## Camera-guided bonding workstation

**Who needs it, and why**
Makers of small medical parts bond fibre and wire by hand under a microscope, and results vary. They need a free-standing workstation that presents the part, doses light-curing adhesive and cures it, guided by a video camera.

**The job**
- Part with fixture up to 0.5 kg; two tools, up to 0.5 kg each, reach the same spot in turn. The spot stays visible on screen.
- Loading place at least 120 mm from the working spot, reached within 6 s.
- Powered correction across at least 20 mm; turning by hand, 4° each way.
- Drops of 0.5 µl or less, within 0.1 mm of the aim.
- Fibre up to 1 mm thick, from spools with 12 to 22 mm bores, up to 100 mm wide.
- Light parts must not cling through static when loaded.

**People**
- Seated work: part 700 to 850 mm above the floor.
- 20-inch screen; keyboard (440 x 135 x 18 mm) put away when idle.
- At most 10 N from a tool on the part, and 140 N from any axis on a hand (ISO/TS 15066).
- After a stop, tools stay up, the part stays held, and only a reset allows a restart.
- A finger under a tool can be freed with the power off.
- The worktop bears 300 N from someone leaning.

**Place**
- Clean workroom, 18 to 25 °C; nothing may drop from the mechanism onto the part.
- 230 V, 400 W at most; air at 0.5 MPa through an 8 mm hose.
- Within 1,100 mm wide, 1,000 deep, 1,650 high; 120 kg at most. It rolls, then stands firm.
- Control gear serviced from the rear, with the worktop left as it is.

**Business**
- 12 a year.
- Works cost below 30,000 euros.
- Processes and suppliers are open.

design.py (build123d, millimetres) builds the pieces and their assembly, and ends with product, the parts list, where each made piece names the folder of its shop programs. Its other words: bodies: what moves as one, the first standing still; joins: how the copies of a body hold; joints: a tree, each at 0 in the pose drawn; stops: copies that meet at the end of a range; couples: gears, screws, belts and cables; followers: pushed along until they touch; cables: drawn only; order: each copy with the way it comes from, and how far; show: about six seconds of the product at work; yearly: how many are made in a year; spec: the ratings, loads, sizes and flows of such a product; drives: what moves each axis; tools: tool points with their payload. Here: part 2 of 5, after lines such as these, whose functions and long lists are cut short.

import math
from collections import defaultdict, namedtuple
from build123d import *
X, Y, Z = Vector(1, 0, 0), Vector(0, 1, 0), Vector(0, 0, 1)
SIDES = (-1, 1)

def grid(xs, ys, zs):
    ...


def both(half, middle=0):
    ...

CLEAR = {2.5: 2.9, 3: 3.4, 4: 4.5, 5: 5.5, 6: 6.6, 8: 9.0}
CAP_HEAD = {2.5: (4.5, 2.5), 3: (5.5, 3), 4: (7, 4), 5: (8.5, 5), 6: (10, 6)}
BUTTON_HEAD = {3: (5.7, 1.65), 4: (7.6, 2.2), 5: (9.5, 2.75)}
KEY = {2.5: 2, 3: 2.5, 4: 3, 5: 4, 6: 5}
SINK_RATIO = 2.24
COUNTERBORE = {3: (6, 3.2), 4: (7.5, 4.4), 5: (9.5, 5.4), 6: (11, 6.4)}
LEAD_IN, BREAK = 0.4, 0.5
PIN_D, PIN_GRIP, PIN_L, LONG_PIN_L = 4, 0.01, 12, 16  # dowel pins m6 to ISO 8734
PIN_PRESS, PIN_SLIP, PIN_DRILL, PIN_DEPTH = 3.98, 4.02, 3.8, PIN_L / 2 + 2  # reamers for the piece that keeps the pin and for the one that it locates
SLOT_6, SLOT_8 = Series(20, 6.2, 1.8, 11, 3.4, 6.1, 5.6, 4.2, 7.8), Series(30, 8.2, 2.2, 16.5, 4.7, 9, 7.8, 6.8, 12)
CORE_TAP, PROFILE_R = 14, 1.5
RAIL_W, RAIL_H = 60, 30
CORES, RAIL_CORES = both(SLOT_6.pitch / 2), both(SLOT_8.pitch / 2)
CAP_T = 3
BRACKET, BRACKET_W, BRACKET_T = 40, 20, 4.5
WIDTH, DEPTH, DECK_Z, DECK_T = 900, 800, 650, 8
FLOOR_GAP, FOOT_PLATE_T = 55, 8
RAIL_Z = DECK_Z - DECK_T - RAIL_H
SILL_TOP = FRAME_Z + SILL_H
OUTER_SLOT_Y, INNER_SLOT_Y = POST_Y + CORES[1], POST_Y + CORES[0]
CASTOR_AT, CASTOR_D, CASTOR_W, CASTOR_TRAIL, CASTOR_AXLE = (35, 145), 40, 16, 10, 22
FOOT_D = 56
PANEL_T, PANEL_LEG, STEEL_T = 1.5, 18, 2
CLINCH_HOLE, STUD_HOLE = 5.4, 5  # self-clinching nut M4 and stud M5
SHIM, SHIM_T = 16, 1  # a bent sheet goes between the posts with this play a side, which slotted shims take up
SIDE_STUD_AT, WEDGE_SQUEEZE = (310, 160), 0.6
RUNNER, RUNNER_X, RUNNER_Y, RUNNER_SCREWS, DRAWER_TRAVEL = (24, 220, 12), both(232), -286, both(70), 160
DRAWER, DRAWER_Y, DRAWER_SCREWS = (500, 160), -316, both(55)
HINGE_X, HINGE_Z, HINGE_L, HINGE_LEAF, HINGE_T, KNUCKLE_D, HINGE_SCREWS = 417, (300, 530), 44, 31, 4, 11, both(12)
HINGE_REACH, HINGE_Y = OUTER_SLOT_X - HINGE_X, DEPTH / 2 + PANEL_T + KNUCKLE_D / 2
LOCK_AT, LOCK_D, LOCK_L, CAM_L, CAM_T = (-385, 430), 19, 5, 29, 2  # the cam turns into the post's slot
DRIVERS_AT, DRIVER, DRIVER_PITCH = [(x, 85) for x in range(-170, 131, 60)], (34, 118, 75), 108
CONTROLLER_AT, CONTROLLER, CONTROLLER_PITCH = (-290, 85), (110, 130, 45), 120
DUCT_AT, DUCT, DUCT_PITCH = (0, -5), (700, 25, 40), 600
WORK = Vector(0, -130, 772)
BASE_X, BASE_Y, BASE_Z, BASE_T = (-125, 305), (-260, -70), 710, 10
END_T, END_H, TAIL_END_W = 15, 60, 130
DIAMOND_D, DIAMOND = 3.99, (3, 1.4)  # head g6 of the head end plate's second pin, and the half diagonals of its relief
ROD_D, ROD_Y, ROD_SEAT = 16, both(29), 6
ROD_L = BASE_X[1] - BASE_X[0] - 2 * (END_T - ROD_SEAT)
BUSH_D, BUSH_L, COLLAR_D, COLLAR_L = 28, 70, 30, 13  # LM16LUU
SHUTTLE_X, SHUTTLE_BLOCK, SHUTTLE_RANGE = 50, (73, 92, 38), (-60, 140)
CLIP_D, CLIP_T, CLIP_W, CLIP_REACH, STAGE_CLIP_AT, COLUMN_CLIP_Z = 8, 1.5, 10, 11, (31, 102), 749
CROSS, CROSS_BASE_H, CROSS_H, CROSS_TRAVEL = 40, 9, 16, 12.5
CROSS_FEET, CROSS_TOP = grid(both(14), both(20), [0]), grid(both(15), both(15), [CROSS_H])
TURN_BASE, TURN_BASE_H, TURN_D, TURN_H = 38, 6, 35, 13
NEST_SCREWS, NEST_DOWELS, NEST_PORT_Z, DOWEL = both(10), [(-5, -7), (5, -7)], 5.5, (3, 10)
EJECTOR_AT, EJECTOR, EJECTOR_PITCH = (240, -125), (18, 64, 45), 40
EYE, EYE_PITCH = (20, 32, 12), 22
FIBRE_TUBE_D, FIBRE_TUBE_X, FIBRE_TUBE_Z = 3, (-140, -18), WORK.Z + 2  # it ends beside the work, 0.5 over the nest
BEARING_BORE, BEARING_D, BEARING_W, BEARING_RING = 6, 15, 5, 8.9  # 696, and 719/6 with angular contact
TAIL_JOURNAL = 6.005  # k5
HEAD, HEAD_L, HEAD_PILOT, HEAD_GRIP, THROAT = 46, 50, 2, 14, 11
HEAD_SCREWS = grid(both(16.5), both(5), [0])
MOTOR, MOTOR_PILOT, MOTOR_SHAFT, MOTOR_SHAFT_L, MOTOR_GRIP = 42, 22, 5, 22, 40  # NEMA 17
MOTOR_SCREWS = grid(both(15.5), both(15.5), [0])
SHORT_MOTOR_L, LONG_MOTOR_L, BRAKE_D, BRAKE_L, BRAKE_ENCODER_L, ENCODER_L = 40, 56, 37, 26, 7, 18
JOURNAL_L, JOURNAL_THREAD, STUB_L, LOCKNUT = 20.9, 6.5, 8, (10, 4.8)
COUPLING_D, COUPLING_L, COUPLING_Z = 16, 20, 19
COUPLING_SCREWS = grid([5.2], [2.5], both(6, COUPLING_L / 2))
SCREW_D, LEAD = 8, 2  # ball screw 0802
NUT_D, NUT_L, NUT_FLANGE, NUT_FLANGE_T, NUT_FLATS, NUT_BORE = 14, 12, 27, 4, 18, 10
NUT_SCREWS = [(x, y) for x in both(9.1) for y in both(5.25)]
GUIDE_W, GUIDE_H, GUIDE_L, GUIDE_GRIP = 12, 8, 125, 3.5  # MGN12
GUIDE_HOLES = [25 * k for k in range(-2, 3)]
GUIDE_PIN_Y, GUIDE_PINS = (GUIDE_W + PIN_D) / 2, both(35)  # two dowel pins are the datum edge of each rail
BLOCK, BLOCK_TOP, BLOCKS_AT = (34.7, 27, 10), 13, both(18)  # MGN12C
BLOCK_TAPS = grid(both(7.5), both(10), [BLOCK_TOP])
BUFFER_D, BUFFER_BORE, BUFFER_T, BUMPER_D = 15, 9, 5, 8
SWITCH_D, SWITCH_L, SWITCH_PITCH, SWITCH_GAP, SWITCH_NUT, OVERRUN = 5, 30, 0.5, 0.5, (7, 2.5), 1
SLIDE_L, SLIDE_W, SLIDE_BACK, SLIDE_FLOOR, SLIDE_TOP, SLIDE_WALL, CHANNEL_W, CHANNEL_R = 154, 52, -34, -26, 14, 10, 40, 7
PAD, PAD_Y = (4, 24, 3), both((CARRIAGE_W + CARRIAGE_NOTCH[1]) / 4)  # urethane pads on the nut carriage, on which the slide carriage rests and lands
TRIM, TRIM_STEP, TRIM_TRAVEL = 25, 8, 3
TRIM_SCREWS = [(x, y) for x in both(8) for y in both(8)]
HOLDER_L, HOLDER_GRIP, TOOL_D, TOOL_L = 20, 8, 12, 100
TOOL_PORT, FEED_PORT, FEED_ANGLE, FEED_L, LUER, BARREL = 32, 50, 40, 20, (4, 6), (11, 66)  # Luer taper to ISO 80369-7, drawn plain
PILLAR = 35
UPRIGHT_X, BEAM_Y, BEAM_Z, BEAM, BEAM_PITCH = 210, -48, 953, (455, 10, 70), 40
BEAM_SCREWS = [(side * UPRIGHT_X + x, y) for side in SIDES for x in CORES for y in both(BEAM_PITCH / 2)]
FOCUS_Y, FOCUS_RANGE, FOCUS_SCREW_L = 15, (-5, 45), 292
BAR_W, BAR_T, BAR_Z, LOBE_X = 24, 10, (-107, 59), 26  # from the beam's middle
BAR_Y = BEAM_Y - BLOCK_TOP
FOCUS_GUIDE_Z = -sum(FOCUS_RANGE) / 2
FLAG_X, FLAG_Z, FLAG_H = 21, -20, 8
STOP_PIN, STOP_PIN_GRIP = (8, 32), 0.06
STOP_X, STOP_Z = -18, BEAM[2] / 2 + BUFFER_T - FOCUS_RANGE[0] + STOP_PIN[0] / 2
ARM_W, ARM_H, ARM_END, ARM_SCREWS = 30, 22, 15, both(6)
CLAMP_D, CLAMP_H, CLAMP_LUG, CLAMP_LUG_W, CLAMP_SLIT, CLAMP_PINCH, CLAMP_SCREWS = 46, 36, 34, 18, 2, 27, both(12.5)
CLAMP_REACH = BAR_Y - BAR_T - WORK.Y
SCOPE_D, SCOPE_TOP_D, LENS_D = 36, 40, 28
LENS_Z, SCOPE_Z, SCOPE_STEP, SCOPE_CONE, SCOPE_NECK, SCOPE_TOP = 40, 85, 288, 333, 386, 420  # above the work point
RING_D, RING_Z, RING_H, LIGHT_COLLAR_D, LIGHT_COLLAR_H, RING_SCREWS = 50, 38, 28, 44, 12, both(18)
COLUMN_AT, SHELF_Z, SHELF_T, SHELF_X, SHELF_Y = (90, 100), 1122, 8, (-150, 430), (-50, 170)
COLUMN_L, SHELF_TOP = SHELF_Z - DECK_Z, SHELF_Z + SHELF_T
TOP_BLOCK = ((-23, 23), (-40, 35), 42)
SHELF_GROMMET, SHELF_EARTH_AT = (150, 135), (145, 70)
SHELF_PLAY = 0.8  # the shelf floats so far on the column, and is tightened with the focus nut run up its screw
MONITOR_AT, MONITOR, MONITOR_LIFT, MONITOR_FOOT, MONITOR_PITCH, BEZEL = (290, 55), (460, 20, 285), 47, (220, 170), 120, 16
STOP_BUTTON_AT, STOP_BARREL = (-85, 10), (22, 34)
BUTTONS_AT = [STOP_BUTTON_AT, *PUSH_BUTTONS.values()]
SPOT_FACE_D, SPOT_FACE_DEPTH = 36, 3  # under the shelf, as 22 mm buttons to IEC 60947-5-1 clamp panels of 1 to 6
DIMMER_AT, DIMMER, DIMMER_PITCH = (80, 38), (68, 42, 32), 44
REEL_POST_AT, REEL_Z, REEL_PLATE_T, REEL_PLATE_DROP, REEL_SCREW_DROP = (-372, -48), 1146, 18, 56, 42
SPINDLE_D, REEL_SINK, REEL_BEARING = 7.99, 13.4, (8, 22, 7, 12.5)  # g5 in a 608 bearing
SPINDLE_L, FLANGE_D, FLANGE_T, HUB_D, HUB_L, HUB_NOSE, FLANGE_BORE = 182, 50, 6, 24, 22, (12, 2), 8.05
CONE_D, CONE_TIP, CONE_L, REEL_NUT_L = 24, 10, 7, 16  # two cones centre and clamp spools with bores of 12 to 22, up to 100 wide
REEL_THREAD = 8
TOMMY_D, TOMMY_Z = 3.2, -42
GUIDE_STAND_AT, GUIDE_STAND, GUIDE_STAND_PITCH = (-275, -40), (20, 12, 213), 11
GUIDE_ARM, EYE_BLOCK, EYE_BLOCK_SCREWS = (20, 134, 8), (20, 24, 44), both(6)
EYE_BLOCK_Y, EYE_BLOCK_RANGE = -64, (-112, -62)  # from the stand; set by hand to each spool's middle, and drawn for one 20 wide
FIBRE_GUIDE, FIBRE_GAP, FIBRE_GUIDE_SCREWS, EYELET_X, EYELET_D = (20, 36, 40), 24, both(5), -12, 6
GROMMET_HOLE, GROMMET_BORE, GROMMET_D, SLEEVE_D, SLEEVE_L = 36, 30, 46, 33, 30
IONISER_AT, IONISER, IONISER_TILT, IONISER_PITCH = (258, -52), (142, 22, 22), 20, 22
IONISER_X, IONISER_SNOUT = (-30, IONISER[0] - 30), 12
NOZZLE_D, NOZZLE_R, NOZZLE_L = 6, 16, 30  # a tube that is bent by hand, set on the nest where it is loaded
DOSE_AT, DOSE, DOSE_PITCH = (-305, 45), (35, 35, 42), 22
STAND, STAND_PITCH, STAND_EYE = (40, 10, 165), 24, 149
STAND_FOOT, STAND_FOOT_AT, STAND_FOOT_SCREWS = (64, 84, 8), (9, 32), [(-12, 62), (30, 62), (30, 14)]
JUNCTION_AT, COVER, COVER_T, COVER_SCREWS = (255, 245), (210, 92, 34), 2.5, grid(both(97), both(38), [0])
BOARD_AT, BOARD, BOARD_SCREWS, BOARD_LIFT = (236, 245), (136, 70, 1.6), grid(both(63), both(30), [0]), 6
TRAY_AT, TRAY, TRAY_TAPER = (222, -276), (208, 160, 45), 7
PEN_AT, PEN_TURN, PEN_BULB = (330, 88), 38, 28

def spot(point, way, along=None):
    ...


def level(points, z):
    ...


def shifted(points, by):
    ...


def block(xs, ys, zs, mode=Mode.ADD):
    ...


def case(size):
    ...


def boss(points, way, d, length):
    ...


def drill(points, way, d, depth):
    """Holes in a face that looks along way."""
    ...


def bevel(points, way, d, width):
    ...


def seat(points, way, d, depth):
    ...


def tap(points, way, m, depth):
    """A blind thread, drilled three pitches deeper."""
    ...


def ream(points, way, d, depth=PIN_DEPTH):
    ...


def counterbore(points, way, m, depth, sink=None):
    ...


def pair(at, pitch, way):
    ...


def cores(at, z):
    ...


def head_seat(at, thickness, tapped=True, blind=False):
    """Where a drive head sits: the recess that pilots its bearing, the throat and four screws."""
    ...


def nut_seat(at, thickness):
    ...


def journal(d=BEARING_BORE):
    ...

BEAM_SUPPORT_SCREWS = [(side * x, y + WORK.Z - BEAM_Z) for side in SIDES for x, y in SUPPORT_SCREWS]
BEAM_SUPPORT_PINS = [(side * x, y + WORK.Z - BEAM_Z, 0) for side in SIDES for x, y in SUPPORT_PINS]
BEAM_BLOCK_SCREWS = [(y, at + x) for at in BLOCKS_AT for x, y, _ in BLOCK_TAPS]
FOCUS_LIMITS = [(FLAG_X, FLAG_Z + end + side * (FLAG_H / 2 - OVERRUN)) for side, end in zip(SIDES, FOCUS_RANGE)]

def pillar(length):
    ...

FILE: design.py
def make_beam():
    length, t, height = BEAM
    with BuildPart() as part:
        block(both(length / 2), both(height / 2), (-t, 0))
        counterbore(level(BEAM_SCREWS, 0), Z, 5, t)
        drill(level(BEAM_SUPPORT_SCREWS, 0), Z, CLEAR[5], t)
        counterbore(level(BEAM_BLOCK_SCREWS, -t), -Z, 3, t, CAP_HEAD[3][1])
        drill(level(FOCUS_LIMITS, 0), Z, SWITCH_D, t)
        ream(grid(both(UPRIGHT_X), [0], [0]), Z, PIN_SLIP, t)
        ream(BEAM_SUPPORT_PINS, Z, PIN_PRESS, t)
    return part.part


ARM_Z = BAR_Z[0] + ARM_H / 2
BAR_PINS = [(GUIDE_PIN_Y, FOCUS_GUIDE_Z + y, 0) for y in GUIDE_PINS]


def make_focus_bar():
    with BuildPart() as part:
        with BuildSketch() as outline:
            with Locations((0, BAR_Z[0])):
                Rectangle(BAR_W, BAR_Z[1] - BAR_Z[0], align=(Align.CENTER, Align.MIN))
            with Locations((LOBE_X / 2, FLAG_Z)):
                Rectangle(LOBE_X, FLAG_H)  # flag for the limit switches
            with Locations((-LOBE_X / 2, STOP_Z)):
                Rectangle(LOBE_X, 2 * (BAR_Z[1] - STOP_Z))
            fillet(outline.vertices(), 3.5)
        extrude(amount=BAR_T)
        drill([(0, FOCUS_GUIDE_Z + y, 0) for y in GUIDE_HOLES], -Z, 3, BAR_T)
        counterbore([(0, FOCUS_GUIDE_Z + y, 0) for y in CLAMP_SCREWS], -Z, 4, BAR_T)
        drill(grid(ARM_SCREWS, [ARM_Z], [0]), -Z, CLEAR[4], BAR_T)
        seat([(STOP_X, STOP_Z, 0)], -Z, STOP_PIN[0], BAR_T)
        ream(BAR_PINS, -Z, PIN_PRESS, BAR_T)
    return part.part


def make_nut_arm():
    front = BAR_Y - FOCUS_Y
    with BuildPart() as part:
        block(both(ARM_W / 2), (front, ARM_END), (-ARM_H, 0))
        fillet(part.edges().filter_by(Axis.Z).group_by(Axis.Y)[-1], 5)
        nut_seat(Location(), ARM_H)
        tap(grid(ARM_SCREWS, [front], [-ARM_H / 2]), -Y, 4, 12)
    return part.part


def make_camera_clamp():
    pinch = (CLAMP_LUG_W / 2, -CLAMP_PINCH, 0)
    with BuildPart() as part:
        with BuildSketch() as outline:
            Circle(CLAMP_D / 2)
            Rectangle(BAR_W, CLAMP_REACH, align=(Align.CENTER, Align.MIN))
            Rectangle(CLAMP_LUG_W, CLAMP_LUG, align=(Align.CENTER, Align.MAX))
            fillet([v for v in outline.vertices() if abs(v.X) < CLAMP_D / 3 and -CLAMP_D / 2 < v.Y < CLAMP_D / 2], 6.5)
        extrude(amount=CLAMP_H / 2, both=True)
        seat([(0, 0, CLAMP_H / 2)], Z, SCOPE_D, CLAMP_H)
        block(both(CLAMP_SLIT / 2), (-CLAMP_LUG, 0), both(CLAMP_H), Mode.SUBTRACT)
        drill(shifted([pinch], X * 2), X, CLEAR[4], CLAMP_LUG_W / 2 + 2)
        drill(shifted([pinch], X * 2), X, COUNTERBORE[4][0], 4)
        drill([pinch], X, 4, CLAMP_LUG_W + 2)
        tap(grid([0], [CLAMP_REACH], CLAMP_SCREWS), Y, 4, 12)
    return part.part


def make_light_collar():
    with BuildPart() as part:
        boss([(0, 0, 0)], Z, LIGHT_COLLAR_D, LIGHT_COLLAR_H)
        chamfer(part.edges().filter_by(GeomType.CIRCLE), BREAK)
        drill([(0, 0, 0)], -Z, LENS_D, LIGHT_COLLAR_H)
        drill(grid(RING_SCREWS, [0], [0]), -Z, CLEAR[3], LIGHT_COLLAR_H)
        drill([(0, -LIGHT_COLLAR_D / 2, LIGHT_COLLAR_H / 2)], -Y, 4, LIGHT_COLLAR_D / 2)
    return part.part


SHELF_SCREWS = pair(MONITOR_AT, MONITOR_PITCH, X) + pair(DIMMER_AT, DIMMER_PITCH, X)


def make_shelf():
    with BuildPart() as part:
        block(SHELF_X, SHELF_Y, (-SHELF_T, 0))
        fillet(part.edges().filter_by(Axis.Z), 6)
        drill(cores(COLUMN_AT, 0), Z, 5 + 2 * SHELF_PLAY, SHELF_T)
        drill([SHELF_EARTH_AT], Z, 5, SHELF_T)
        head_seat(Pos(0, FOCUS_Y), SHELF_T, tapped=False)
        drill(SHELF_SCREWS, Z, CLEAR[4], SHELF_T)
        drill(BUTTONS_AT, Z, 22.3, SHELF_T)  # IEC 60947-5-1 mounting holes
        drill(level(BUTTONS_AT, -SHELF_T), -Z, SPOT_FACE_D, SPOT_FACE_DEPTH)
        drill([SHELF_GROMMET], Z, GROMMET_HOLE, SHELF_T)
    return part.part


def make_top_block():
    xs, ys, height = TOP_BLOCK
    with BuildPart() as part:
        block(xs, ys, (-height, 0))
        fillet(part.edges().filter_by(Axis.Z), 2)
        drill([(0, 0, 0)], Z, THROAT, height)
        tap(HEAD_SCREWS, Z, 4, 10)
    return part.part


# ---------------------------------------------------------------- reel drive and deck fittings

def make_reel_post():
    with BuildPart() as part:
        pillar(COLUMN_L)
        tap(grid(CORES, [-PILLAR / 2], [REEL_Z - REEL_SCREW_DROP - DECK_Z]), -Y, 5, CORE_TAP)
    return part.part


def make_reel_plate():
    with BuildPart() as part:
        block(both(HEAD / 2), (-REEL_PLATE_DROP, HEAD / 2), (0, REEL_PLATE_T))
        fillet(part.edges().filter_by(Axis.Z), 2)
        head_seat(spot((0, 0, 0), -Z, X), REEL_PLATE_T, blind=True)
        seat([(0, 0, REEL_PLATE_T)], Z, *REEL_BEARING[1:3])
        drill([(0, 0, REEL_PLATE_T)], Z, 17, REEL_BEARING[2] + 1)  # clears the inner ring
        counterbore(grid(CORES, [-REEL_SCREW_DROP], [REEL_PLATE_T]), Z, 5, REEL_PLATE_T, REEL_SINK)
    return part.part


def make_reel_spindle():
    with BuildPart() as part:
        boss([(0, 0, 0)], -Z, SPINDLE_D, SPINDLE_L)
        journal()
        ends = part.edges().filter_by(GeomType.CIRCLE).sort_by(Axis.Z)
        chamfer([ends[0], ends[-1]], BREAK)
        drill([(SPINDLE_D / 2, 0, TOMMY_Z)], X, TOMMY_D, SPINDLE_D)  # a bar holds it here while the locknut is tightened
    return part.part


def cone(z, way):
    with Locations(spot((0, 0, z), way)):
        Cone(CONE_D / 2, CONE_TIP / 2, CONE_L, align=(Align.CENTER, Align.CENTER, Align.MIN))


def make_reel_flange():
    with BuildPart() as part:
        boss([(0, 0, 0)], Z, *HUB_NOSE)  # bears on the inner ring
        boss([(0, 0, HUB_NOSE[1])], Z, HUB_D, HUB_L - HUB_NOSE[1])
        boss([(0, 0, HUB_L)], Z, FLANGE_D, FLANGE_T)
        cone(HUB_L + FLANGE_T, Z)
        drill([(0, 0, 0)], -Z, FLANGE_BORE, HUB_L + FLANGE_T + CONE_L)
        drill([(0, HUB_D / 2, HUB_L / 2)], Y, 4, HUB_D / 2)
    return part.part


REEL_NUT_THREAD = ([(0, 0, REEL_NUT_L)], Z, REEL_THREAD, REEL_NUT_L)


def make_reel_nut():
    """Knurled."""
    with BuildPart() as part:
        boss([(0, 0, CONE_L)], Z, CONE_D, REEL_NUT_L - CONE_L)
        chamfer(part.edges().filter_by(GeomType.CIRCLE).sort_by(Axis.Z)[-1], BREAK)
        cone(CONE_L, -Z)
        drill(*REEL_NUT_THREAD)
    return part.part


def make_guide_stand():
    with BuildPart() as part:
        case(GUIDE_STAND)
        tap(pair((0, 0), GUIDE_STAND_PITCH, X), -Z, 4, 10)
        tap(pair((0, 0, GUIDE_STAND[2]), GUIDE_STAND_PITCH, X), Z, 4, 10)
    return part.part


def make_guide_arm():
    width, length, t = GUIDE_ARM
    back, (front_end, rear_end) = GUIDE_STAND[1] / 2, EYE_BLOCK_RANGE
    with BuildPart() as part:
        block(both(width / 2), (back - length, back), (0, t))
        fillet(part.edges().filter_by(Axis.Z), 2)
        drill(pair((0, 0, t), GUIDE_STAND_PITCH, X), Z, CLEAR[4], t)
        with BuildSketch():
            with Locations((0, (front_end + rear_end) / 2)):
                SlotOverall(rear_end - front_end + 2 * EYE_BLOCK_SCREWS[1] + CLEAR[4], CLEAR[4], rotation=90)
        extrude(amount=t, mode=Mode.SUBTRACT)
    return part.part


def make_eye_block():
    """It hangs under the arm, and carries the photo eye and the fibre guide."""
    with BuildPart() as part:
        case(EYE_BLOCK)
        tap(grid([0], EYE_BLOCK_SCREWS, [EYE_BLOCK[2]]), Z, 4, 10)
        tap(pair((0, -EYE_BLOCK[1] / 2, EYE[1] / 2), EYE_PITCH, Z), -Y, 3, 6)
        tap([(-EYE_BLOCK[0] / 2, 0, EYE[1] / 2 + z) for z in FIBRE_GUIDE_SCREWS], -X, 3, 10)
    return part.part


EYELET_Y = -(EYE_BLOCK[1] + EYE[2]) / 2


def make_fibre_guide():
    width, depth, height = FIBRE_GUIDE
    back = EYE_BLOCK[1] / 2
    with BuildPart() as part:
        with BuildSketch(Plane.YZ):
            with Locations((back - depth / 2, 0)):
                RectangleRounded(depth, height, 2)
            with Locations((-back - depth / 2, 0)):
                RectangleRounded(depth, FIBRE_GAP, 4.2, mode=Mode.SUBTRACT)
        extrude(amount=-width)
        counterbore(grid([-width], [0], FIBRE_GUIDE_SCREWS), -X, 3, width)
        drill([(EYELET_X, EYELET_Y, height / 2)], Z, EYELET_D + 0.1, height)
    return part.part


IONISER_WAY = Vector(math.cos(math.radians(IONISER_TILT)), 0, -math.sin(math.radians(IONISER_TILT)))


def make_ioniser_stand():
    width, t, height = STAND
    with BuildPart() as part:
        block(both(width / 2), (0, t), (0, height))
        chamfer(part.edges().filter_by(Axis.Y).group_by(Axis.Z)[-1], 4)
        tap(pair((0, t / 2), STAND_PITCH, X), -Z, 4, 10)
        drill(pair((0, 0, STAND_EYE), IONISER_PITCH, IONISER_WAY), -Y, CLEAR[4], t)
    return part.part


def make_ioniser_foot():
    with BuildPart() as part:
        with BuildSketch():
            with Locations(STAND_FOOT_AT):
                RectangleRounded(*STAND_FOOT[:2], 3)
        extrude(amount=STAND_FOOT[2])
        counterbore(pair((0, STAND[1] / 2), STAND_PITCH, X), -Z, 4, STAND_FOOT[2])
        drill(level(STAND_FOOT_SCREWS, 0), -Z, CLEAR[4], STAND_FOOT[2])
    return part.part


COVER_SLOT, COVER_SLOT_H, COVER_SLOT_PITCH = 6, 24, 14


def make_junction_cover():
    length, width, height = COVER
    with BuildPart() as part:
        with BuildSketch():
            RectangleRounded(length, width, 4)
        extrude(amount=height)
        with BuildSketch():
            RectangleRounded(length - 2 * COVER_T, width - 2 * COVER_T, 4 - COVER_T)
        extrude(amount=height - COVER_T, mode=Mode.SUBTRACT)
        for plane, count, reach in ((Plane.XZ, 13, width), (Plane.YZ, 5, length)):
            with BuildSketch(plane):
                with GridLocations(COVER_SLOT_PITCH, 1, count, 1):
                    SlotOverall(2 * COVER_SLOT_H, COVER_SLOT, rotation=90)  # combs for the leads
            extrude(amount=reach, both=True, mode=Mode.SUBTRACT)
        boss(COVER_SCREWS, Z, 12, height)
        drill(level(COVER_SCREWS, height), Z, 3.6, height)
        drill(level(COVER_SCREWS, height), Z, 7, height - 4)
    return part.part


def make_junction_board():
    with BuildPart() as part:
        with BuildSketch():
            Rectangle(*BOARD[:2])
        extrude(amount=BOARD[2])
        drill(BOARD_SCREWS, -Z, 3.2, BOARD[2])
    return part.part


# ---------------------------------------------------------------- bought: fasteners and frame fittings

def hexagon(across, z0, z1, mode=Mode.ADD):
    with BuildSketch(Plane.XY.offset(z0)) as outline:
        RegularPolygon(across / 2, 6, major_radius=False)
    extrude(outline.sketch, z1 - z0, mode=mode)


def make_cap_screw(m, length):
    d, h = CAP_HEAD[m]
    with BuildPart() as part:
        boss([(0, 0, 0)], Z, d, h)
        boss([(0, 0, 0)], -Z, m, length)
        hexagon(KEY[m], 0.45 * h, h, Mode.SUBTRACT)
    return part.part


def make_button_screw(m, length):
    d, h = BUTTON_HEAD[m]
    with BuildPart() as part:
        with BuildSketch(Plane.XZ):
            Polygon((0, -length), (m / 2, -length), (m / 2, 0), (d / 2, 0), (d / 2, 0.15 * h), (0.42 * d, 0.55 * h), (0.24 * d, h), (0, h), align=None)
        revolve(axis=Axis.Z)
        hexagon(0.6 * m, 0.3 * h, h, Mode.SUBTRACT)
    return part.part


def make_countersunk_screw(m, length):
    r = SINK_RATIO * m / 2
    with BuildPart() as part:
        with BuildSketch(Plane.XZ):
            Polygon((0, -length), (m / 2, -length), (m / 2, m / 2 - r), (r, 0), (0, 0), align=None)
        revolve(axis=Axis.Z)
        hexagon(0.6 * m, -0.4 * m, 0, Mode.SUBTRACT)
    return part.part


def make_set_screw(m, length):
    with BuildPart() as part:
        boss([(0, 0, 0)], -Z, m, length)
        hexagon(m / 2, -2, 0, Mode.SUBTRACT)
    return part.part


NUTS = {3: (5.5, 2.4), 4: (7, 3.2), 5: (8, 4.7), 8: (13, 6.8), 12: (18, 6)}  # across flats, high


def make_nut(m, size=None):
    across, h = size or NUTS[m]
    with BuildPart() as part:
        hexagon(across, 0, h)
        drill([(0, 0, 0)], -Z, m, h)
    return part.part


def make_clinch_nut():
    with BuildPart() as part:
        boss([(0, 0, 0)], Z, 7.9, 2)
        boss([(0, 0, 0)], -Z, CLINCH_HOLE, 0.9)
        drill([(0, 0, 2)], Z, 4, 2.9)
    return part.part


def ring(d, bore, length):
    with BuildPart() as part:
        boss([(0, 0, 0)], Z, d, length)
        if bore:
            drill([(0, 0, 0)], -Z, bore, length)
    return part.part


def make_dowel():
    return ring(DOWEL[0], 0, DOWEL[1])


def make_dowel_pin(length):
    with BuildPart() as part:
        boss([(0, 0, 0)], Z, PIN_D + PIN_GRIP, length)
        chamfer(part.edges().filter_by(GeomType.CIRCLE), LEAD_IN)
    return part.part


def make_diamond_pin():
    """Its two lands lie along x, across the line to the round pin."""
    with BuildPart() as part:
        boss([(0, 0, 0)], Z, DIAMOND_D, PIN_L / 2)
        boss([(0, 0, 0)], -Z, PIN_D + PIN_GRIP, PIN_L / 2)
        ends = part.edges().filter_by(GeomType.CIRCLE).sort_by(Axis.Z)
        chamfer([ends[0], ends[-1]], LEAD_IN)
        with BuildSketch():
            Circle(PIN_D)
            Polygon((DIAMOND[0], 0), (0, DIAMOND[1]), (-DIAMOND[0], 0), (0, -DIAMOND[1]), align=None, mode=Mode.SUBTRACT)
        extrude(amount=PIN_L / 2, mode=Mode.SUBTRACT)
    return part.part


def make_clinch_stud():
    with BuildPart() as part:
        boss([(0, 0, 0)], Z, STUD_HOLE, 10)
        chamfer(part.edges().filter_by(GeomType.CIRCLE).sort_by(Axis.Z)[-1], 0.6)
    return part.part


def make_shim():
    with BuildPart() as part:
        case((SHIM, SHIM, SHIM_T))
        drill([(0, 0, 0)], -Z, CLEAR[5], SHIM_T)
        block((-SHIM, 0), both(CLEAR[5] / 2), (0, SHIM_T), Mode.SUBTRACT)
    return part.part


def make_stop_pin():
    d, length = STOP_PIN
    with BuildPart() as part:
        boss([(0, 0, 0)], Z, d - 0.02, length)
        boss([(0, 0, 0)], Z, d + STOP_PIN_GRIP, BAR_T)  # the ridges beside its three grooves
    return part.part


def slot_nut_thread(series):
    return [(0, 0, -0.4)], Z, 5, series.depth - 1.7


def make_slot_nut(series):
    """Its sprung ball presses on the slot's floor, so that it stays where it is put; the ball is drawn as a pin"""
    neck, wing, back = series.slot / 2 - 0.2, series.room / 2 - 0.5, series.depth - 1.3
    half = [(neck, -0.4), (neck, -series.lip), (wing, -series.lip), (wing, 0.1 - series.wall), (wing - back + series.wall - 0.1, -back)]
    with BuildPart() as part:
        with BuildSketch(Plane.YZ):
            Polygon(*half[::-1], *[(-y, z) for y, z in half], align=None)
        extrude(amount=7, both=True)
        boss([(5, 0, -back)], -Z, 2.5, series.depth - back)
        drill(*slot_nut_thread(series))
    return part.part


def make_wedge_strip():
    """x runs from the panel to the slot's outer lip, y out of the slot."""
    width = SLOT_6.slot - PANEL_T
    with BuildPart() as part:
        with BuildSketch():
            Polygon((-WEDGE_SQUEEZE, 0), (-WEDGE_SQUEEZE, -3.2), (width + 0.7, -3.2), (width + 0.7, -SLOT_6.lip), (width, -SLOT_6.lip), (width, 0), align=None)
        extrude(amount=(RAIL_Z - SILL_TOP) / 2, both=True)
    return part.part


def make_corner_bracket():
    t, rib = BRACKET_T, 2.5
    with BuildPart() as part:
        with BuildSketch():
            Polygon((0, 0), (BRACKET, 0), (BRACKET, t), (t, BRACKET), (0, BRACKET), align=None)
        extrude(amount=BRACKET_W / 2, both=True)
        block((t, BRACKET), (t, BRACKET), both(BRACKET_W / 2 - rib), Mode.SUBTRACT)
        drill([(BRACKET * 0.6, t, 0)], Y, CLEAR[5], t)
        drill([(t, BRACKET * 0.6, 0)], X, CLEAR[5], t)
    return part.part


def make_rail_cap():
    with BuildPart() as part:
        with BuildSketch():
            RectangleRounded(RAIL_W, RAIL_H, PROFILE_R)
        extrude(amount=CAP_T)
        boss(grid(RAIL_CORES, [0], [0]), -Z, SLOT_8.core + 0.08, 3.5)
    return part.part


FOOT_STEM = 80


def make_levelling_foot():
    with BuildPart() as part:
        with BuildSketch(Plane.XZ):
            Polygon((0, 0), (FOOT_D / 2, 0), (FOOT_D / 2, 8), (20, 17), (9, 24), (0, 24), align=None)
        revolve(axis=Axis.Z)
        hexagon(14, 24, 32)
        boss([(0, 0, 0)], Z, 8, FOOT_STEM)
    return part.part


def make_castor_fork():
    # The fork swivels on its stem, but is drawn fast to it
    cheek = CASTOR_W / 2 + 1
    with BuildPart() as part:
        with BuildSketch(Plane.YZ):
            with Locations((CASTOR_TRAIL, CASTOR_AXLE)):
                Circle(7)
            Polygon((CASTOR_TRAIL - 7, CASTOR_AXLE), (CASTOR_TRAIL + 7, CASTOR_AXLE), (14, FLOOR_GAP - 9), (-14, FLOOR_GAP - 9), align=None)
        extrude(amount=cheek + 2, both=True)
        block(both(cheek), both(CASTOR_D), (0, FLOOR_GAP - 11), Mode.SUBTRACT)
        boss([(-cheek, CASTOR_TRAIL, CASTOR_AXLE)], X, 6, 2 * cheek)
        boss([(0, 0, FLOOR_GAP)], -Z, 36, 9)
        boss([(0, 0, FLOOR_GAP)], Z, 8, FOOT_PLATE_T)
    return part.part


def make_castor_wheel():
    with BuildPart() as part:
        Cylinder(CASTOR_D / 2, CASTOR_W)
        fillet(part.edges().filter_by(GeomType.CIRCLE), 3)
        Cylinder(6, CASTOR_W + 1.8)
        Hole(3.05)
    return part.part


def make_grommet():
    with BuildPart() as part:
        boss([(0, 0, 0)], Z, GROMMET_D, 3)
        chamfer(part.edges().filter_by(GeomType.CIRCLE).sort_by(Axis.Z)[-1], 1.5)
        boss([(0, 0, 0)], -Z, GROMMET_HOLE, DECK_T + 2)
        with Locations((0, 0, -DECK_T - 0.05)):
            Cone(GROMMET_HOLE / 2 - 1, GROMMET_HOLE / 2 + 0.5, 3, align=(Align.CENTER, Align.CENTER, Align.MAX))  # barb
        boss([(0, 0, 0)], -Z, SLEEVE_D, SLEEVE_L)
        drill([(0, 0, 3)], Z, GROMMET_BORE, SLEEVE_L + 3)
    return part.part


def make_cable_tie():
    """It draws the grommet's soft sleeve shut on the cables."""
    with BuildPart() as part:
        boss([(0, 0, 0)], Z, SLEEVE_D + 2.6, 4.8)
        block((0, SLEEVE_D / 2 + 6), both(3), (0, 4.8))
        drill([(0, 0, 0)], -Z, SLEEVE_D, 4.8)  # drawn before it is pulled tight
    return part.part


CLIP_BORE = (-CLIP_REACH, 0, CLIP_D / 2 + CLIP_T)


def make_cable_clip():
    with BuildPart() as part:
        block((-CLIP_REACH, CLIP_W / 2), both(CLIP_W / 2), (0, CLIP_T))
        with Locations(spot(CLIP_BORE, Y)):
            Cylinder(CLIP_D / 2 + CLIP_T, CLIP_W)
            Hole(CLIP_D / 2)
        drill([(0, 0, 0)], -Z, CLEAR[4], CLIP_T)
    return part.part


RUNNER_FLOOR, RUNNER_LIP, RUNNER_END = 5, 7.5, RUNNER[1] / 2 - 3
RUNNER_THREAD = (grid([0], RUNNER_SCREWS, [0]), -Z, 4, RUNNER_FLOOR)
RUNNER_BAR_THREAD = ([(0, DRAWER_Y - RUNNER_Y + y, RUNNER[2]) for y in DRAWER_SCREWS], Z, 4, 6)


def make_runner():
    # Drawn as a plain guide, without its balls and its detent
    width, length, height = RUNNER
    with BuildPart() as part:
        case((width, length, height - 2))
        block(both(6.1), (-length, RUNNER_END), (RUNNER_FLOOR, height), Mode.SUBTRACT)
        block(both(9.05), both(RUNNER_END), (RUNNER_FLOOR, RUNNER_LIP + 0.05), Mode.SUBTRACT)
        drill(*RUNNER_THREAD)
    return part.part


def make_runner_bar():
    with BuildPart() as part:
        block(both(6), (-RUNNER[1] / 2, RUNNER_END), (RUNNER_FLOOR + 0.05, RUNNER[2]))
        block(both(9), (DRAWER_TRAVEL - RUNNER_END, RUNNER_END), (RUNNER_FLOOR + 0.05, RUNNER_LIP))
        drill(*RUNNER_BAR_THREAD)
    return part.part


def hinge_leaf(side, seat_y):
    """About the hinge's axis; it reaches toward side, and its back lies at seat_y."""
    face = HINGE_T - KNUCKLE_D / 2
    block((0, side * HINGE_LEAF), (seat_y, face), both(HINGE_L / 2))
    Cylinder(KNUCKLE_D / 2 + 0.3, HINGE_L, mode=Mode.SUBTRACT)
    drill(grid([side * HINGE_REACH], [face], HINGE_SCREWS), Y, CLEAR[5], face - seat_y)


def make_post_leaf():
    with BuildPart() as part:
        hinge_leaf(1, -KNUCKLE_D / 2 - PANEL_T)
        block((-2, 2), (-KNUCKLE_D, 0), both(HINGE_L), Mode.SUBTRACT)
        for side in SIDES:
            boss([(0, 0, side * HINGE_L / 4)], side * Z, KNUCKLE_D, HINGE_L / 4)
            block((0, KNUCKLE_D), (-4, -2), (side * HINGE_L / 4, side * HINGE_L / 2))
        Cylinder(2, HINGE_L)
    return part.part


def make_door_leaf():
    with BuildPart() as part:
        hinge_leaf(-1, -KNUCKLE_D / 2)
        Cylinder(KNUCKLE_D / 2, HINGE_L / 2 - 0.2)
        block((-KNUCKLE_D, 0), (-4, -2), both(HINGE_L / 4 - 0.1))
        Hole(2.05)
    return part.part


LOCK_HEAD, LOCK_NUT, LOCK_CORE, LOCK_SQUARE, LOCK_LUG = (26, 4), (24, 3), 11, 6, (11, 3)
CAM_Z = OUTER_SLOT_Y + SLOT_6.slot / 2 - 0.1 - DEPTH / 2 - PANEL_T


def make_lock_case():
    # Its detent isn't drawn
    with BuildPart() as part:
        boss([(0, 0, 0)], Z, *LOCK_HEAD)
        boss([(0, 0, 0)], -Z, LOCK_D, PANEL_T + LOCK_L)
        Hole(LOCK_CORE / 2 + 0.03)
        drill([(0, 0, LOCK_HEAD[1])], Z, LOCK_CORE + 4.2, 3)
        with BuildSketch(Plane.XY.offset(LOCK_HEAD[1])):
            Circle(LOCK_LUG[0] + 0.5)
            with Locations((-LOCK_LUG[1] / 2, -LOCK_LUG[1] / 2)):
                Rectangle(LOCK_D, LOCK_D, align=(Align.MIN, Align.MIN), mode=Mode.INTERSECT)
        extrude(amount=-3, mode=Mode.SUBTRACT)  # a quarter turn's room for the core's lug
    return part.part


LOCK_CORE_THREAD = ([(0, 0, CAM_Z - CAM_T + 0.1)], -Z, 4, 8)


def make_lock_core():
    with BuildPart() as part:
        boss([(0, 0, LOCK_HEAD[1] - 2.95)], Z, LOCK_CORE + 4, 2.5)
        block((0, LOCK_LUG[0]), both(LOCK_LUG[1] / 2), (LOCK_HEAD[1] - 2.95, LOCK_HEAD[1] - 0.45))
        boss([(0, 0, CAM_Z)], Z, LOCK_CORE, LOCK_HEAD[1] - 2 - CAM_Z)
        boss([(0, 0, CAM_Z)], Z, LOCK_CORE + 4, -CAM_Z - PANEL_T - LOCK_L - 0.05)
        block(both(LOCK_SQUARE / 2), both(LOCK_SQUARE / 2), (CAM_Z - CAM_T + 0.1, CAM_Z))
        block(both(1.5), both(5), (LOCK_HEAD[1] - 2, LOCK_HEAD[1]), Mode.SUBTRACT)
        drill(*LOCK_CORE_THREAD)
    return part.part


def make_lock_cam():
    with BuildPart() as part:
        with BuildSketch(Plane.XY.offset(CAM_Z)):
            with Locations((7.5 - (CAM_L + 7.5) / 2, 0)):
                SlotOverall(CAM_L + 7.5, 15)
            Rectangle(LOCK_SQUARE + 0.05, LOCK_SQUARE + 0.05, mode=Mode.SUBTRACT)
        extrude(amount=-CAM_T)
    return part.part


# ---------------------------------------------------------------- bought: motion parts

def make_bearing_inner(bore=BEARING_BORE, width=BEARING_W, shoulder=BEARING_RING):
    return ring(shoulder, bore, width)


def make_bearing_outer(d=BEARING_D, width=BEARING_W, shoulder=BEARING_RING):
    with BuildPart() as part:
        boss([(0, 0, 0)], Z, d, width)
        drill([(0, 0, 0)], -Z, shoulder + 0.1, width)
        drill([(0, 0, 0)], -Z, d - 3, 0.3)
        drill([(0, 0, width)], Z, d - 3, 0.3)
    return part.part


def motor_case(length):
    with BuildPart() as part:
        with BuildSketch() as outline:
            Rectangle(MOTOR, MOTOR)
            chamfer(outline.vertices(), 3)
        extrude(amount=length)
        boss([(0, 0, 0)], -Z, MOTOR_PILOT - 0.04, 2)
        drill([(0, 0, -2)], -Z, MOTOR_SHAFT + 0.1, 32)
        drill(MOTOR_SCREWS, -Z, CLEAR[3], length)
        if length > MOTOR_GRIP:
            drill(level(MOTOR_SCREWS, length), Z, COUNTERBORE[3][0], length - MOTOR_GRIP)
    return part.part


def make_slide_motor():
    return motor_case(SHORT_MOTOR_L)


def make_servo_motor():
    return motor_case(LONG_MOTOR_L)


def make_motor_shaft():
    with BuildPart() as part:
        boss([(0, 0, -MOTOR_SHAFT_L)], Z, MOTOR_SHAFT, MOTOR_SHAFT_L + 29.9)
    return part.part


def make_motor_brake():
    with BuildPart() as part:
        boss([(0, 0, 0)], Z, BRAKE_D, BRAKE_L)
        block(both(8), (-BRAKE_D / 2 - 10, 0), (4, 24))  # socket for motor, encoder and brake
    return part.part


def make_slide_encoder():
    with BuildPart() as part:
        boss([(0, 0, 0)], Z, BRAKE_D, BRAKE_ENCODER_L)
        chamfer(part.edges().filter_by(GeomType.CIRCLE).sort_by(Axis.Z)[-1], 2)
    return part.part


def make_motor_encoder():
    with BuildPart() as part:
        with BuildSketch() as outline:
            Rectangle(MOTOR, MOTOR)
            chamfer(outline.vertices(), 3)
        extrude(amount=ENCODER_L)
        drill(MOTOR_SCREWS, -Z, COUNTERBORE[3][0], ENCODER_L)
        block(both(8), (0, MOTOR / 2 + 6), (3, 15))  # socket for motor and encoder
    return part.part


COUPLING_THREAD = (shifted(COUPLING_SCREWS, -Y * 3), Y, 2.5, 6)


def make_coupling():
    with BuildPart() as part:
        boss([(0, 0, 0)], Z, COUPLING_D, COUPLING_L)
        drill([(0, 0, 0)], -Z, MOTOR_SHAFT, COUPLING_L)
        block((0, COUPLING_D), both(0.5), (0, COUPLING_L), Mode.SUBTRACT)
        drill(COUPLING_SCREWS, -Y, 4.8, COUPLING_D)
        drill(COUPLING_SCREWS, Y, CLEAR[2.5], 3)
        drill(*COUPLING_THREAD)
    return part.part


def ball_screw(length, tail):
    with BuildPart() as part:
        boss([(0, 0, 0)], -Z, SCREW_D, length)
        journal()
        hexagon(2.5, JOURNAL_L + STUB_L - 4, JOURNAL_L + STUB_L, Mode.SUBTRACT)  # a key holds it here while the locknut is tightened
        if tail:
            boss([(0, 0, -length)], -Z, TAIL_JOURNAL, BEARING_W)
    return part.part


SLIDE_SCREW_L = SLIDE_L - HEAD_PILOT
SHUTTLE_SCREW_L = BASE_X[1] - BASE_X[0] - END_T - HEAD_PILOT


def make_slide_screw():
    return ball_screw(SLIDE_SCREW_L, True)


def make_shuttle_screw():
    return ball_screw(SHUTTLE_SCREW_L, True)


def make_focus_screw():
    return ball_screw(FOCUS_SCREW_L, False)

def make_ball_nut():
    with BuildPart() as part:
        with BuildSketch():
            Circle(NUT_FLANGE / 2)
            Rectangle(NUT_FLANGE, NUT_FLATS, mode=Mode.INTERSECT)
        extrude(amount=NUT_FLANGE_T)
        boss([(0, 0, 0)], -Z, NUT_D - 0.02, NUT_L)
        drill([(0, 0, NUT_FLANGE_T)], Z, SCREW_D + 0.06, NUT_L + NUT_FLANGE_T)
        drill(level(NUT_SCREWS, 0), -Z, CLEAR[3], NUT_FLANGE_T)
    return part.part


def guide_section(play):
    with BuildSketch(Plane.YZ) as section:
        Rectangle(GUIDE_W + 2 * play, GUIDE_H + play, align=(Align.CENTER, Align.MIN))
        with Locations(*[(side * GUIDE_W / 2, 5.5) for side in SIDES]):
            Rectangle(2 - 2 * play, 2 - 2 * play, mode=Mode.SUBTRACT)
    return section.sketch


def make_guide_rail():
    with BuildPart() as part:
        extrude(guide_section(0), GUIDE_L / 2, both=True)
        counterbore(grid(GUIDE_HOLES, [0], [GUIDE_H]), Z, 3, GUIDE_H, GUIDE_H - GUIDE_GRIP)
    return part.part


BLOCK_THREAD = (BLOCK_TAPS, Z, 3, 3.5)


def make_guide_block():
    length, width, height = BLOCK
    with BuildPart() as part:
        block(both(length / 2), both(width / 2), (BLOCK_TOP - height, BLOCK_TOP))
        extrude(guide_section(0.02), length, both=True, mode=Mode.SUBTRACT)
        drill(*BLOCK_THREAD)
    return part.part


ROD_THREADS = [([(0, 0, 0)], -Z, 5, 14), ([(0, 0, ROD_L)], Z, 5, 14)]


def make_guide_rod():
    with BuildPart() as part:
        boss([(0, 0, 0)], Z, ROD_D - 0.01, ROD_L)
        for holes in ROD_THREADS:
            drill(*holes)
    return part.part


def make_ball_bushing():
    # Its balls run on the rod within 0.01, but it is drawn as a plain bush with play
    return ring(BUSH_D - 0.01, ROD_D + 0.02, BUSH_L)


def make_stop_collar():
    with BuildPart() as part:
        boss([(0, 0, 0)], Z, COLLAR_D, COLLAR_L)
        drill([(0, 0, 0)], -Z, ROD_D - 0.01, COLLAR_L)
        block(both(0.75), (0, COLLAR_D), (0, COLLAR_L), Mode.SUBTRACT)
        drill([(COLLAR_D / 2, (COLLAR_D + ROD_D) / 4, COLLAR_L / 2)], X, 5.8, 10)
    return part.part


def make_buffer_ring():
    return ring(BUFFER_D, BUFFER_BORE, BUFFER_T)


def make_tail_buffer():
    return ring(22, 13, BUFFER_T)


def make_bumper():
    return ring(BUMPER_D, 0, BUFFER_T)


def make_landing_pad():
    with BuildPart() as part:
        case(PAD)
    return part.part


def make_limit_switch():
    """It senses metal across SWITCH_GAP without touching it, and ends the move OVERRUN before the stop."""
    with BuildPart() as part:
        boss([(0, 0, 0)], -Z, SWITCH_D, SWITCH_L)
    return part.part


CROSS_FEET_THREAD, CROSS_TOP_THREAD = (CROSS_FEET, -Z, 3, 6), (CROSS_TOP, Z, 3, 5)
CROSS_END = CROSS / 2 + CROSS_TRAVEL
CROSS_MOTOR, CROSS_MOTOR_L = 28, 45  # NEMA 11


def dovetail(size, z, depth, mode=Mode.ADD):
    """It hangs from the height z, and widens downward."""
    with BuildSketch(Plane.XY.offset(z)) as neck:
        Rectangle(*size)
    extrude(neck.sketch, -depth, taper=-30, mode=mode)


def make_cross_stage():
    # This stage, the rotary stage and the trims are moved and held by feed screws inside them, and drawn as plain guides
    with BuildPart() as part:
        block(both(CROSS / 2), (-CROSS_END - 3, CROSS_END + 3), (0, CROSS_H - 1))
        block(both(CROSS), both(CROSS_END), (CROSS_BASE_H, CROSS_H), Mode.SUBTRACT)
        block(both(6), both(CROSS_END), (0, CROSS_BASE_H + 3))
        block(both(7), both(CROSS_END), (CROSS_BASE_H + 1.5, CROSS_BASE_H + 3))
        block(both(CROSS_MOTOR / 2), (CROSS_END + 3, CROSS_END + CROSS_MOTOR_L), both(CROSS_MOTOR / 2, 8))
        drill(*CROSS_FEET_THREAD)
    return part.part


def make_cross_table():
    with BuildPart() as part:
        block(both(CROSS / 2), both(CROSS / 2), (CROSS_BASE_H + 0.05, CROSS_H))
        block(both(6.1), both(CROSS), (0, CROSS_BASE_H + 3.05), Mode.SUBTRACT)
        block(both(7.03), both(CROSS), (CROSS_BASE_H + 1.45, CROSS_BASE_H + 3.05), Mode.SUBTRACT)
        drill(*CROSS_TOP_THREAD)
    return part.part


def make_rotary_stage():
    with BuildPart() as part:
        case((TURN_BASE, TURN_BASE, TURN_BASE_H))
        block((TURN_BASE / 2, TURN_BASE / 2 + 8), both(7), (0, 12))
        boss([(TURN_BASE / 2, 0, 6)], X, 8, 22)
        boss([(TURN_BASE / 2 + 20, 0, 6)], X, 12, 22)  # micrometer head
        drill([(0, 0, 0)], -Z, 16.06, TURN_BASE_H)
        drill([(0, 0, 0)], -Z, 19, 2.05)
        drill(level(CROSS_TOP, 0), -Z, CLEAR[3], TURN_BASE_H)
        block((-15, -9), both(2), (TURN_BASE_H - 2, TURN_BASE_H), Mode.SUBTRACT)
    return part.part


TURN_THREAD = (grid(NEST_SCREWS, [0], [TURN_H]), Z, 3, 5.5)


def make_rotary_table():
    with BuildPart() as part:
        boss([(0, 0, TURN_BASE_H + 0.05)], Z, TURN_D, TURN_H - TURN_BASE_H - 0.05)
        boss([(0, 0, 0.5)], Z, 16, TURN_BASE_H)
        boss([(0, 0, 0.5)], Z, 18, 1.5)
        boss([(-11.5, 0, TURN_BASE_H - 1.5)], Z, 2, 2)  # pin that ends the travel
        drill(*TURN_THREAD)
        drill(level(NEST_DOWELS, TURN_H), Z, DOWEL[0] - 0.02, 4)
    return part.part


TRIM_BASE_THREAD, TRIM_TOP_THREAD = (level(TRIM_SCREWS, 0), -Z, 3, 5), (level(TRIM_SCREWS, 3 * TRIM_STEP), Z, 3, 5)
TRIM_LUG, TRIM_WAY = (12, 6), (12 + 2 * TRIM_TRAVEL, 6.06)


def trim_knob(way, z):
    boss([tuple(way * TRIM / 2 + Z * z)], way, 4, 6)
    boss([tuple(way * (TRIM / 2 + 5) + Z * z)], way, 7.5, 8)


def make_trim_base():
    with BuildPart() as part:
        case((TRIM, TRIM, TRIM_STEP))
        dovetail(TRIM_WAY, TRIM_STEP + 0.03, 2, Mode.SUBTRACT)
        trim_knob(X, TRIM_STEP / 2)
        drill(*TRIM_BASE_THREAD)
    return part.part


def make_trim_saddle():
    with BuildPart() as part:
        block(both(TRIM / 2), both(TRIM / 2), (TRIM_STEP + 0.03, 2 * TRIM_STEP))
        dovetail(TRIM_LUG, TRIM_STEP + 0.03, 1.9)
        dovetail(TRIM_WAY[::-1], 2 * TRIM_STEP + 0.03, 2, Mode.SUBTRACT)
        trim_knob(Y, 1.5 * TRIM_STEP)
    return part.part


def make_trim_top():
    with BuildPart() as part:
        block(both(TRIM / 2), both(TRIM / 2), (2 * TRIM_STEP + 0.03, 3 * TRIM_STEP))
        dovetail(TRIM_LUG[::-1], 2 * TRIM_STEP + 0.03, 1.9)
        drill(*TRIM_TOP_THREAD)
    return part.part


# ---------------------------------------------------------------- bought: tools, optics and things on deck and shelf

FEED_WAY = Vector(0, math.sin(math.radians(FEED_ANGLE)), -math.cos(math.radians(FEED_ANGLE)))
FEED_AT = spot(Z * FEED_PORT + FEED_WAY * FEED_L, FEED_WAY, X)


def make_needle_valve():
    r = TOOL_D / 2 - 0.01
    with BuildPart() as part:
        with BuildSketch(Plane.XZ):
            Polygon((0, 0), (r, 0), (r, 62), (3.5, 70), (2, 82), (0.5, 83), (0.5, TOOL_L), (0, TOOL_L), align=None)
        revolve(axis=Axis.Z)
        boss([(0, 0, TOOL_PORT)], -X, 7, 13)  # pilot air lifts the needle off its seat; a spring shuts it
        boss([(0, 0, FEED_PORT)], FEED_WAY, 7, FEED_L)  # adhesive
        drill([FEED_AT.position], FEED_WAY, LUER[0], LUER[1] + 1)
    return part.part


BARREL_CAP = (18, 8)


def make_syringe():
    d, length = BARREL
    with BuildPart() as part:
        with BuildSketch(Plane.XZ):
            Polygon((0, 0), (3.5, 0), (3.5, 4), (d / 2, 8), (d / 2, length), (0, length), align=None)
        revolve(axis=Axis.Z)
        boss([(0, 0, 0)], -Z, LUER[0] + 0.04, LUER[1])
        boss([(0, 0, length)], Z, *BARREL_CAP)  # air adapter
    return part.part


DOSE_THREAD, DOSE_PORT_Z = (pair((0, 0), DOSE_PITCH, X), -Z, 4, 9), 22


def make_dose_regulator():
    with BuildPart() as part:
        case(DOSE)
        fillet(part.edges().filter_by(Axis.Z), 3)
        boss([(0, 0, DOSE[2])], Z, 26, 24)  # knob
        boss([(0, -DOSE[1] / 2, DOSE_PORT_Z)], -Y, 30, 14)  # gauge
        drill(*DOSE_THREAD)
    return part.part


def make_eyelet():
    with BuildPart() as part:
        boss([(0, 0, 0)], Z, EYELET_D + 2, 1.5)
        boss([(0, 0, 0)], -Z, EYELET_D, 6)
        Hole(1.5)
        bevel([(0, 0, 1.5)], Z, 3, 1.5)
    return part.part


def make_fibre_tube():
    with BuildPart() as part:
        boss([(0, 0, 0)], Z, FIBRE_TUBE_D, FIBRE_TUBE_X[1] - FIBRE_TUBE_X[0])
        boss([(0, 0, 0)], Z, 8, 6)
        Hole(1)
        bevel([(0, 0, 0)], -Z, 2, 2.5)
    return part.part


def make_curing_pen():
    r = TOOL_D / 2 - 0.01
    with BuildPart() as part:
        with BuildSketch(Plane.XZ):
            Polygon((0, 0), (r, 0), (r, 62), (4, 68), (2.5, TOOL_L - 8), (0, TOOL_L - 8), align=None)
        revolve(axis=Axis.Z)
        boss([(0, 0, TOOL_PORT)], Y, 7, 13)
    return part.part


def make_microscope():
    lens, body, top = LENS_D / 2 - 0.01, SCOPE_D / 2 - 0.01, SCOPE_TOP_D / 2
    with BuildPart() as part:
        with BuildSketch(Plane.XZ):
            Polygon((0, LENS_Z), (lens, LENS_Z), (lens, SCOPE_Z), (body, SCOPE_Z), (body, SCOPE_STEP - 6), (top, SCOPE_STEP), (top, SCOPE_CONE - 3),
                    (14, SCOPE_CONE), (12, SCOPE_CONE + 18), (5, SCOPE_NECK), (4, SCOPE_TOP - 14), (7, SCOPE_TOP - 12), (7, SCOPE_TOP), (0, SCOPE_TOP), align=None)
        revolve(axis=Axis.Z)
        block((0, body + 5), (0, 12), (205, 265))  # zoom lever
    return part.part


RING_THREAD = (grid(RING_SCREWS, [0], [RING_H]), Z, 3, 10)


def make_ring_light():
    with BuildPart() as part:
        boss([(0, 0, 0)], Z, RING_D, RING_H)
        chamfer(part.edges().filter_by(GeomType.CIRCLE).sort_by(Axis.Z)[0], 7)
        drill([(0, 0, 0)], -Z, LENS_D + 1, RING_H)
        drill(*RING_THREAD)
    return part.part


MONITOR_THREAD = (pair((0, 0), MONITOR_PITCH, X), -Z, 4, 7)
SCREEN_X = both(MONITOR[0] / 2 - BEZEL)
SCREEN = (both(SCREEN_X[1] + 2), both(1, -MONITOR[1] / 2 + 2), (MONITOR_LIFT + BEZEL + 4, MONITOR_LIFT + MONITOR[2] - BEZEL))


def make_monitor():
    width, t, height = MONITOR
    with BuildPart() as part:
        block(both(width / 2), both(t / 2), (MONITOR_LIFT, MONITOR_LIFT + height))
        fillet(part.edges().filter_by(Axis.Y), 5)
        block(SCREEN_X, (-t, SCREEN[1][1]), SCREEN[2], Mode.SUBTRACT)
        block(*SCREEN, Mode.SUBTRACT)
        with BuildSketch(Plane.XZ.offset(-t / 2)):
            with Locations((0, MONITOR_LIFT + height / 2)):
                RectangleRounded(340, 210, 40)
        extrude(amount=-24, taper=35)
        with BuildSketch():
            RectangleRounded(*MONITOR_FOOT, 30)
        extrude(amount=9, taper=30)
        with BuildSketch(Plane.YZ):
            Polygon((25, 5), (65, 5), (50, 130), (20, 130), align=None)
        extrude(amount=42, both=True)
        drill(*MONITOR_THREAD)
    return part.part


def make_screen():
    with BuildPart() as part:
        block(*SCREEN)
    return part.part


def make_stop_switch():
    with BuildPart() as part:
        boss([(0, 0, 0)], Z, 32, 8)
        boss([(0, 0, 0)], -Z, *STOP_BARREL)  # contacts under the shelf
    return part.part


def make_push_button():
    # Drawn fast in its bezel
    with BuildPart() as part:
        boss([(0, 0, 0)], Z, 29, 6)
        boss([(0, 0, 0)], Z, 21, 7)
        boss([(0, 0, 0)], -Z, *STOP_BARREL)
    return part.part


def make_stop_nut():
    return ring(28, STOP_BARREL[0], 6)


def make_stop_button():
    # It latches when pressed, but is drawn fast to its switch
    with BuildPart() as part:
        boss([(0, 0, 18)], Z, 32, 14)
        fillet(part.edges().filter_by(GeomType.CIRCLE).sort_by(Axis.Z)[-1], 7)
        boss([(0, 0, 8)], Z, 22, 10)
    return part.part


DIMMER_THREAD = (pair((0, 0), DIMMER_PITCH, X), -Z, 4, 7)


def make_light_dimmer():
    with BuildPart() as part:
        case(DIMMER)
        fillet(part.edges().filter_by(Axis.Y), 3)
        boss(pair((0, -DIMMER[1] / 2, DIMMER[2] / 2), 30, X), -Y, 13, 9)
        drill(*DIMMER_THREAD)
    return part.part


def make_photo_eye():
    with BuildPart() as part:
        case(EYE)
        fillet(part.edges().filter_by(Axis.Z), 2)
        drill(pair((0, 0), EYE_PITCH, Y), -Z, CLEAR[3], EYE[2])
        drill([(EYE[0] / 2, 0, EYE[2] / 2)], X, 7, 1)
    return part.part


EJECTOR_THREAD = (pair((0, 0), EJECTOR_PITCH, Y), -Z, 4, 8)


def make_ejector():
    with BuildPart() as part:
        case(EJECTOR)
        boss([(0, -14, EJECTOR[2])], Z, 14, 14)
        boss([(0, EJECTOR[1] / 2, z) for z in (12, 32)], Y, 10, 8)
        drill(*EJECTOR_THREAD)
    return part.part


FITTING_L = 12


def make_air_fitting():
    with BuildPart() as part:
        hexagon(8, 0, 4)
        boss([(0, 0, 0)], Z, 8, FITTING_L)
        boss([(0, 0, 0)], -Z, 5, 3.5)
        drill([(0, 0, FITTING_L)], Z, 2.5, FITTING_L + 3.5)
    return part.part


IONISER_THREAD = (pair((0, 0), IONISER_PITCH, X), Y, 4, 8)
IONISER_PLACE = Pos(*IONISER_AT, DECK_Z + STAND_FOOT[2] + STAND_EYE) * Rot(0, IONISER_TILT, 0)


def ioniser_nozzle():
    """One bend, after which it points at the nest at the shuttle's right end."""
    start = Vector(IONISER_X[0] - IONISER_SNOUT, -IONISER[1] / 2, 0)
    aim = (IONISER_PLACE.inverse() * Pos(WORK + X * (SHUTTLE_RANGE[1] - 2 * OVERRUN))).position - start
    across = Vector(0, aim.Y, aim.Z)
    ahead, aside = -aim.X, across.length - NOZZLE_R
    angle = math.atan2(aside, ahead) + math.asin(NOZZLE_R / math.hypot(ahead, aside))
    way = -X * math.cos(angle) + across.normalized() * math.sin(angle)
    knee = start - X * NOZZLE_R * math.sin(angle) + across.normalized() * NOZZLE_R * (1 - math.cos(angle))
    with BuildPart() as part:
        with BuildLine():
            TangentArc(start, knee, tangent=-X)
            Line(knee, knee + way * NOZZLE_L)
        with BuildSketch(Plane(origin=start, z_dir=-X)):
            Circle(NOZZLE_D / 2)
            Circle(NOZZLE_D / 2 - 1, mode=Mode.SUBTRACT)
        sweep()
    return part.part


def make_ioniser():
    (_, width, height), nozzle = IONISER, ioniser_nozzle()
    with BuildPart() as part:
        block(IONISER_X, (-width, 0), both(height / 2))
        fillet(part.edges().filter_by(Axis.X), 3)
        block((IONISER_X[1] - 34, IONISER_X[1]), (-width - 3, 3), both(height / 2 + 3))
        boss([(IONISER_X[0], -width / 2, 0)], -X, 8, IONISER_SNOUT)
        add(nozzle)
        drill(*IONISER_THREAD)
    return part.part


def make_tray():
    length, width, height = TRAY
    with BuildPart() as part:
        for z, wall, mode in ((0, 0, Mode.ADD), (2, 2, Mode.SUBTRACT)):
            with BuildSketch(Plane.XY.offset(z)):
                RectangleRounded(length - 2 * (TRAY_TAPER + wall), width - 2 * (TRAY_TAPER + wall), 10 - wall)
            with BuildSketch(Plane.XY.offset(height)):
                RectangleRounded(length - 2 * wall, width - 2 * wall, 10 - wall)
            loft(mode=mode)
    return part.part


def make_pen_bulb():
    with BuildPart() as part:
        Cylinder(PEN_BULB / 2, 34, rotation=(0, 90, 0))
        fillet(part.edges().filter_by(GeomType.CIRCLE), 9)
    return part.part


def make_pen_grip():
    with BuildPart() as part:
        block((-79, -17), both(9), (-PEN_BULB / 2, 6))
        fillet(part.edges().filter_by(Axis.X), 4)
    return part.part


def make_pen_tube():
    with BuildPart() as part:
        boss([(17, 0, 0)], X, 9, 16)
        boss([(17, 0, 0)], X, 5, 56)
    return part.part


# ---------------------------------------------------------------- bought: inside the cabinet

EAR_T = 3


def eared_case(size, pitch, way):
    """A case with a fixing ear at each end."""
    ear = way * 20
    case((size[0], size[1], EAR_T))
    case((size[0] - ear.X, size[1] - ear.Y, size[2]))
    drill(pair((0, 0), pitch, way), -Z, CLEAR[4], EAR_T)


def make_stepper_driver():
    with BuildPart() as part:
        eared_case(DRIVER, DRIVER_PITCH, Y)
        for x in (9, 14):
            block(both(1.2, x), both(DRIVER[1]), (12, DRIVER[2]), Mode.SUBTRACT)
        for y in both(22):
            block((-14, -4), both(17, y), (DRIVER[2], DRIVER[2] + 10))  # plug-in terminals
    return part.part


def make_motion_controller():
    with BuildPart() as part:
        eared_case(CONTROLLER, CONTROLLER_PITCH, Y)
        for x in both(42):
            block(both(5, x), both(45), (CONTROLLER[2], CONTROLLER[2] + 10))
    return part.part


def make_wiring_duct():
    length, width, height = DUCT
    with BuildPart() as part:
        case(DUCT)
        block(both(length), both(width / 2 - 1.5), (EAR_T, height), Mode.SUBTRACT)
        with Locations((0, 0, height)):
            with GridLocations(30, 1, 23, 1):
                Box(9, width, 2 * (height - 8), mode=Mode.SUBTRACT)
        drill(pair((0, 0), DUCT_PITCH, X), -Z, CLEAR[4], EAR_T)
    return part.part
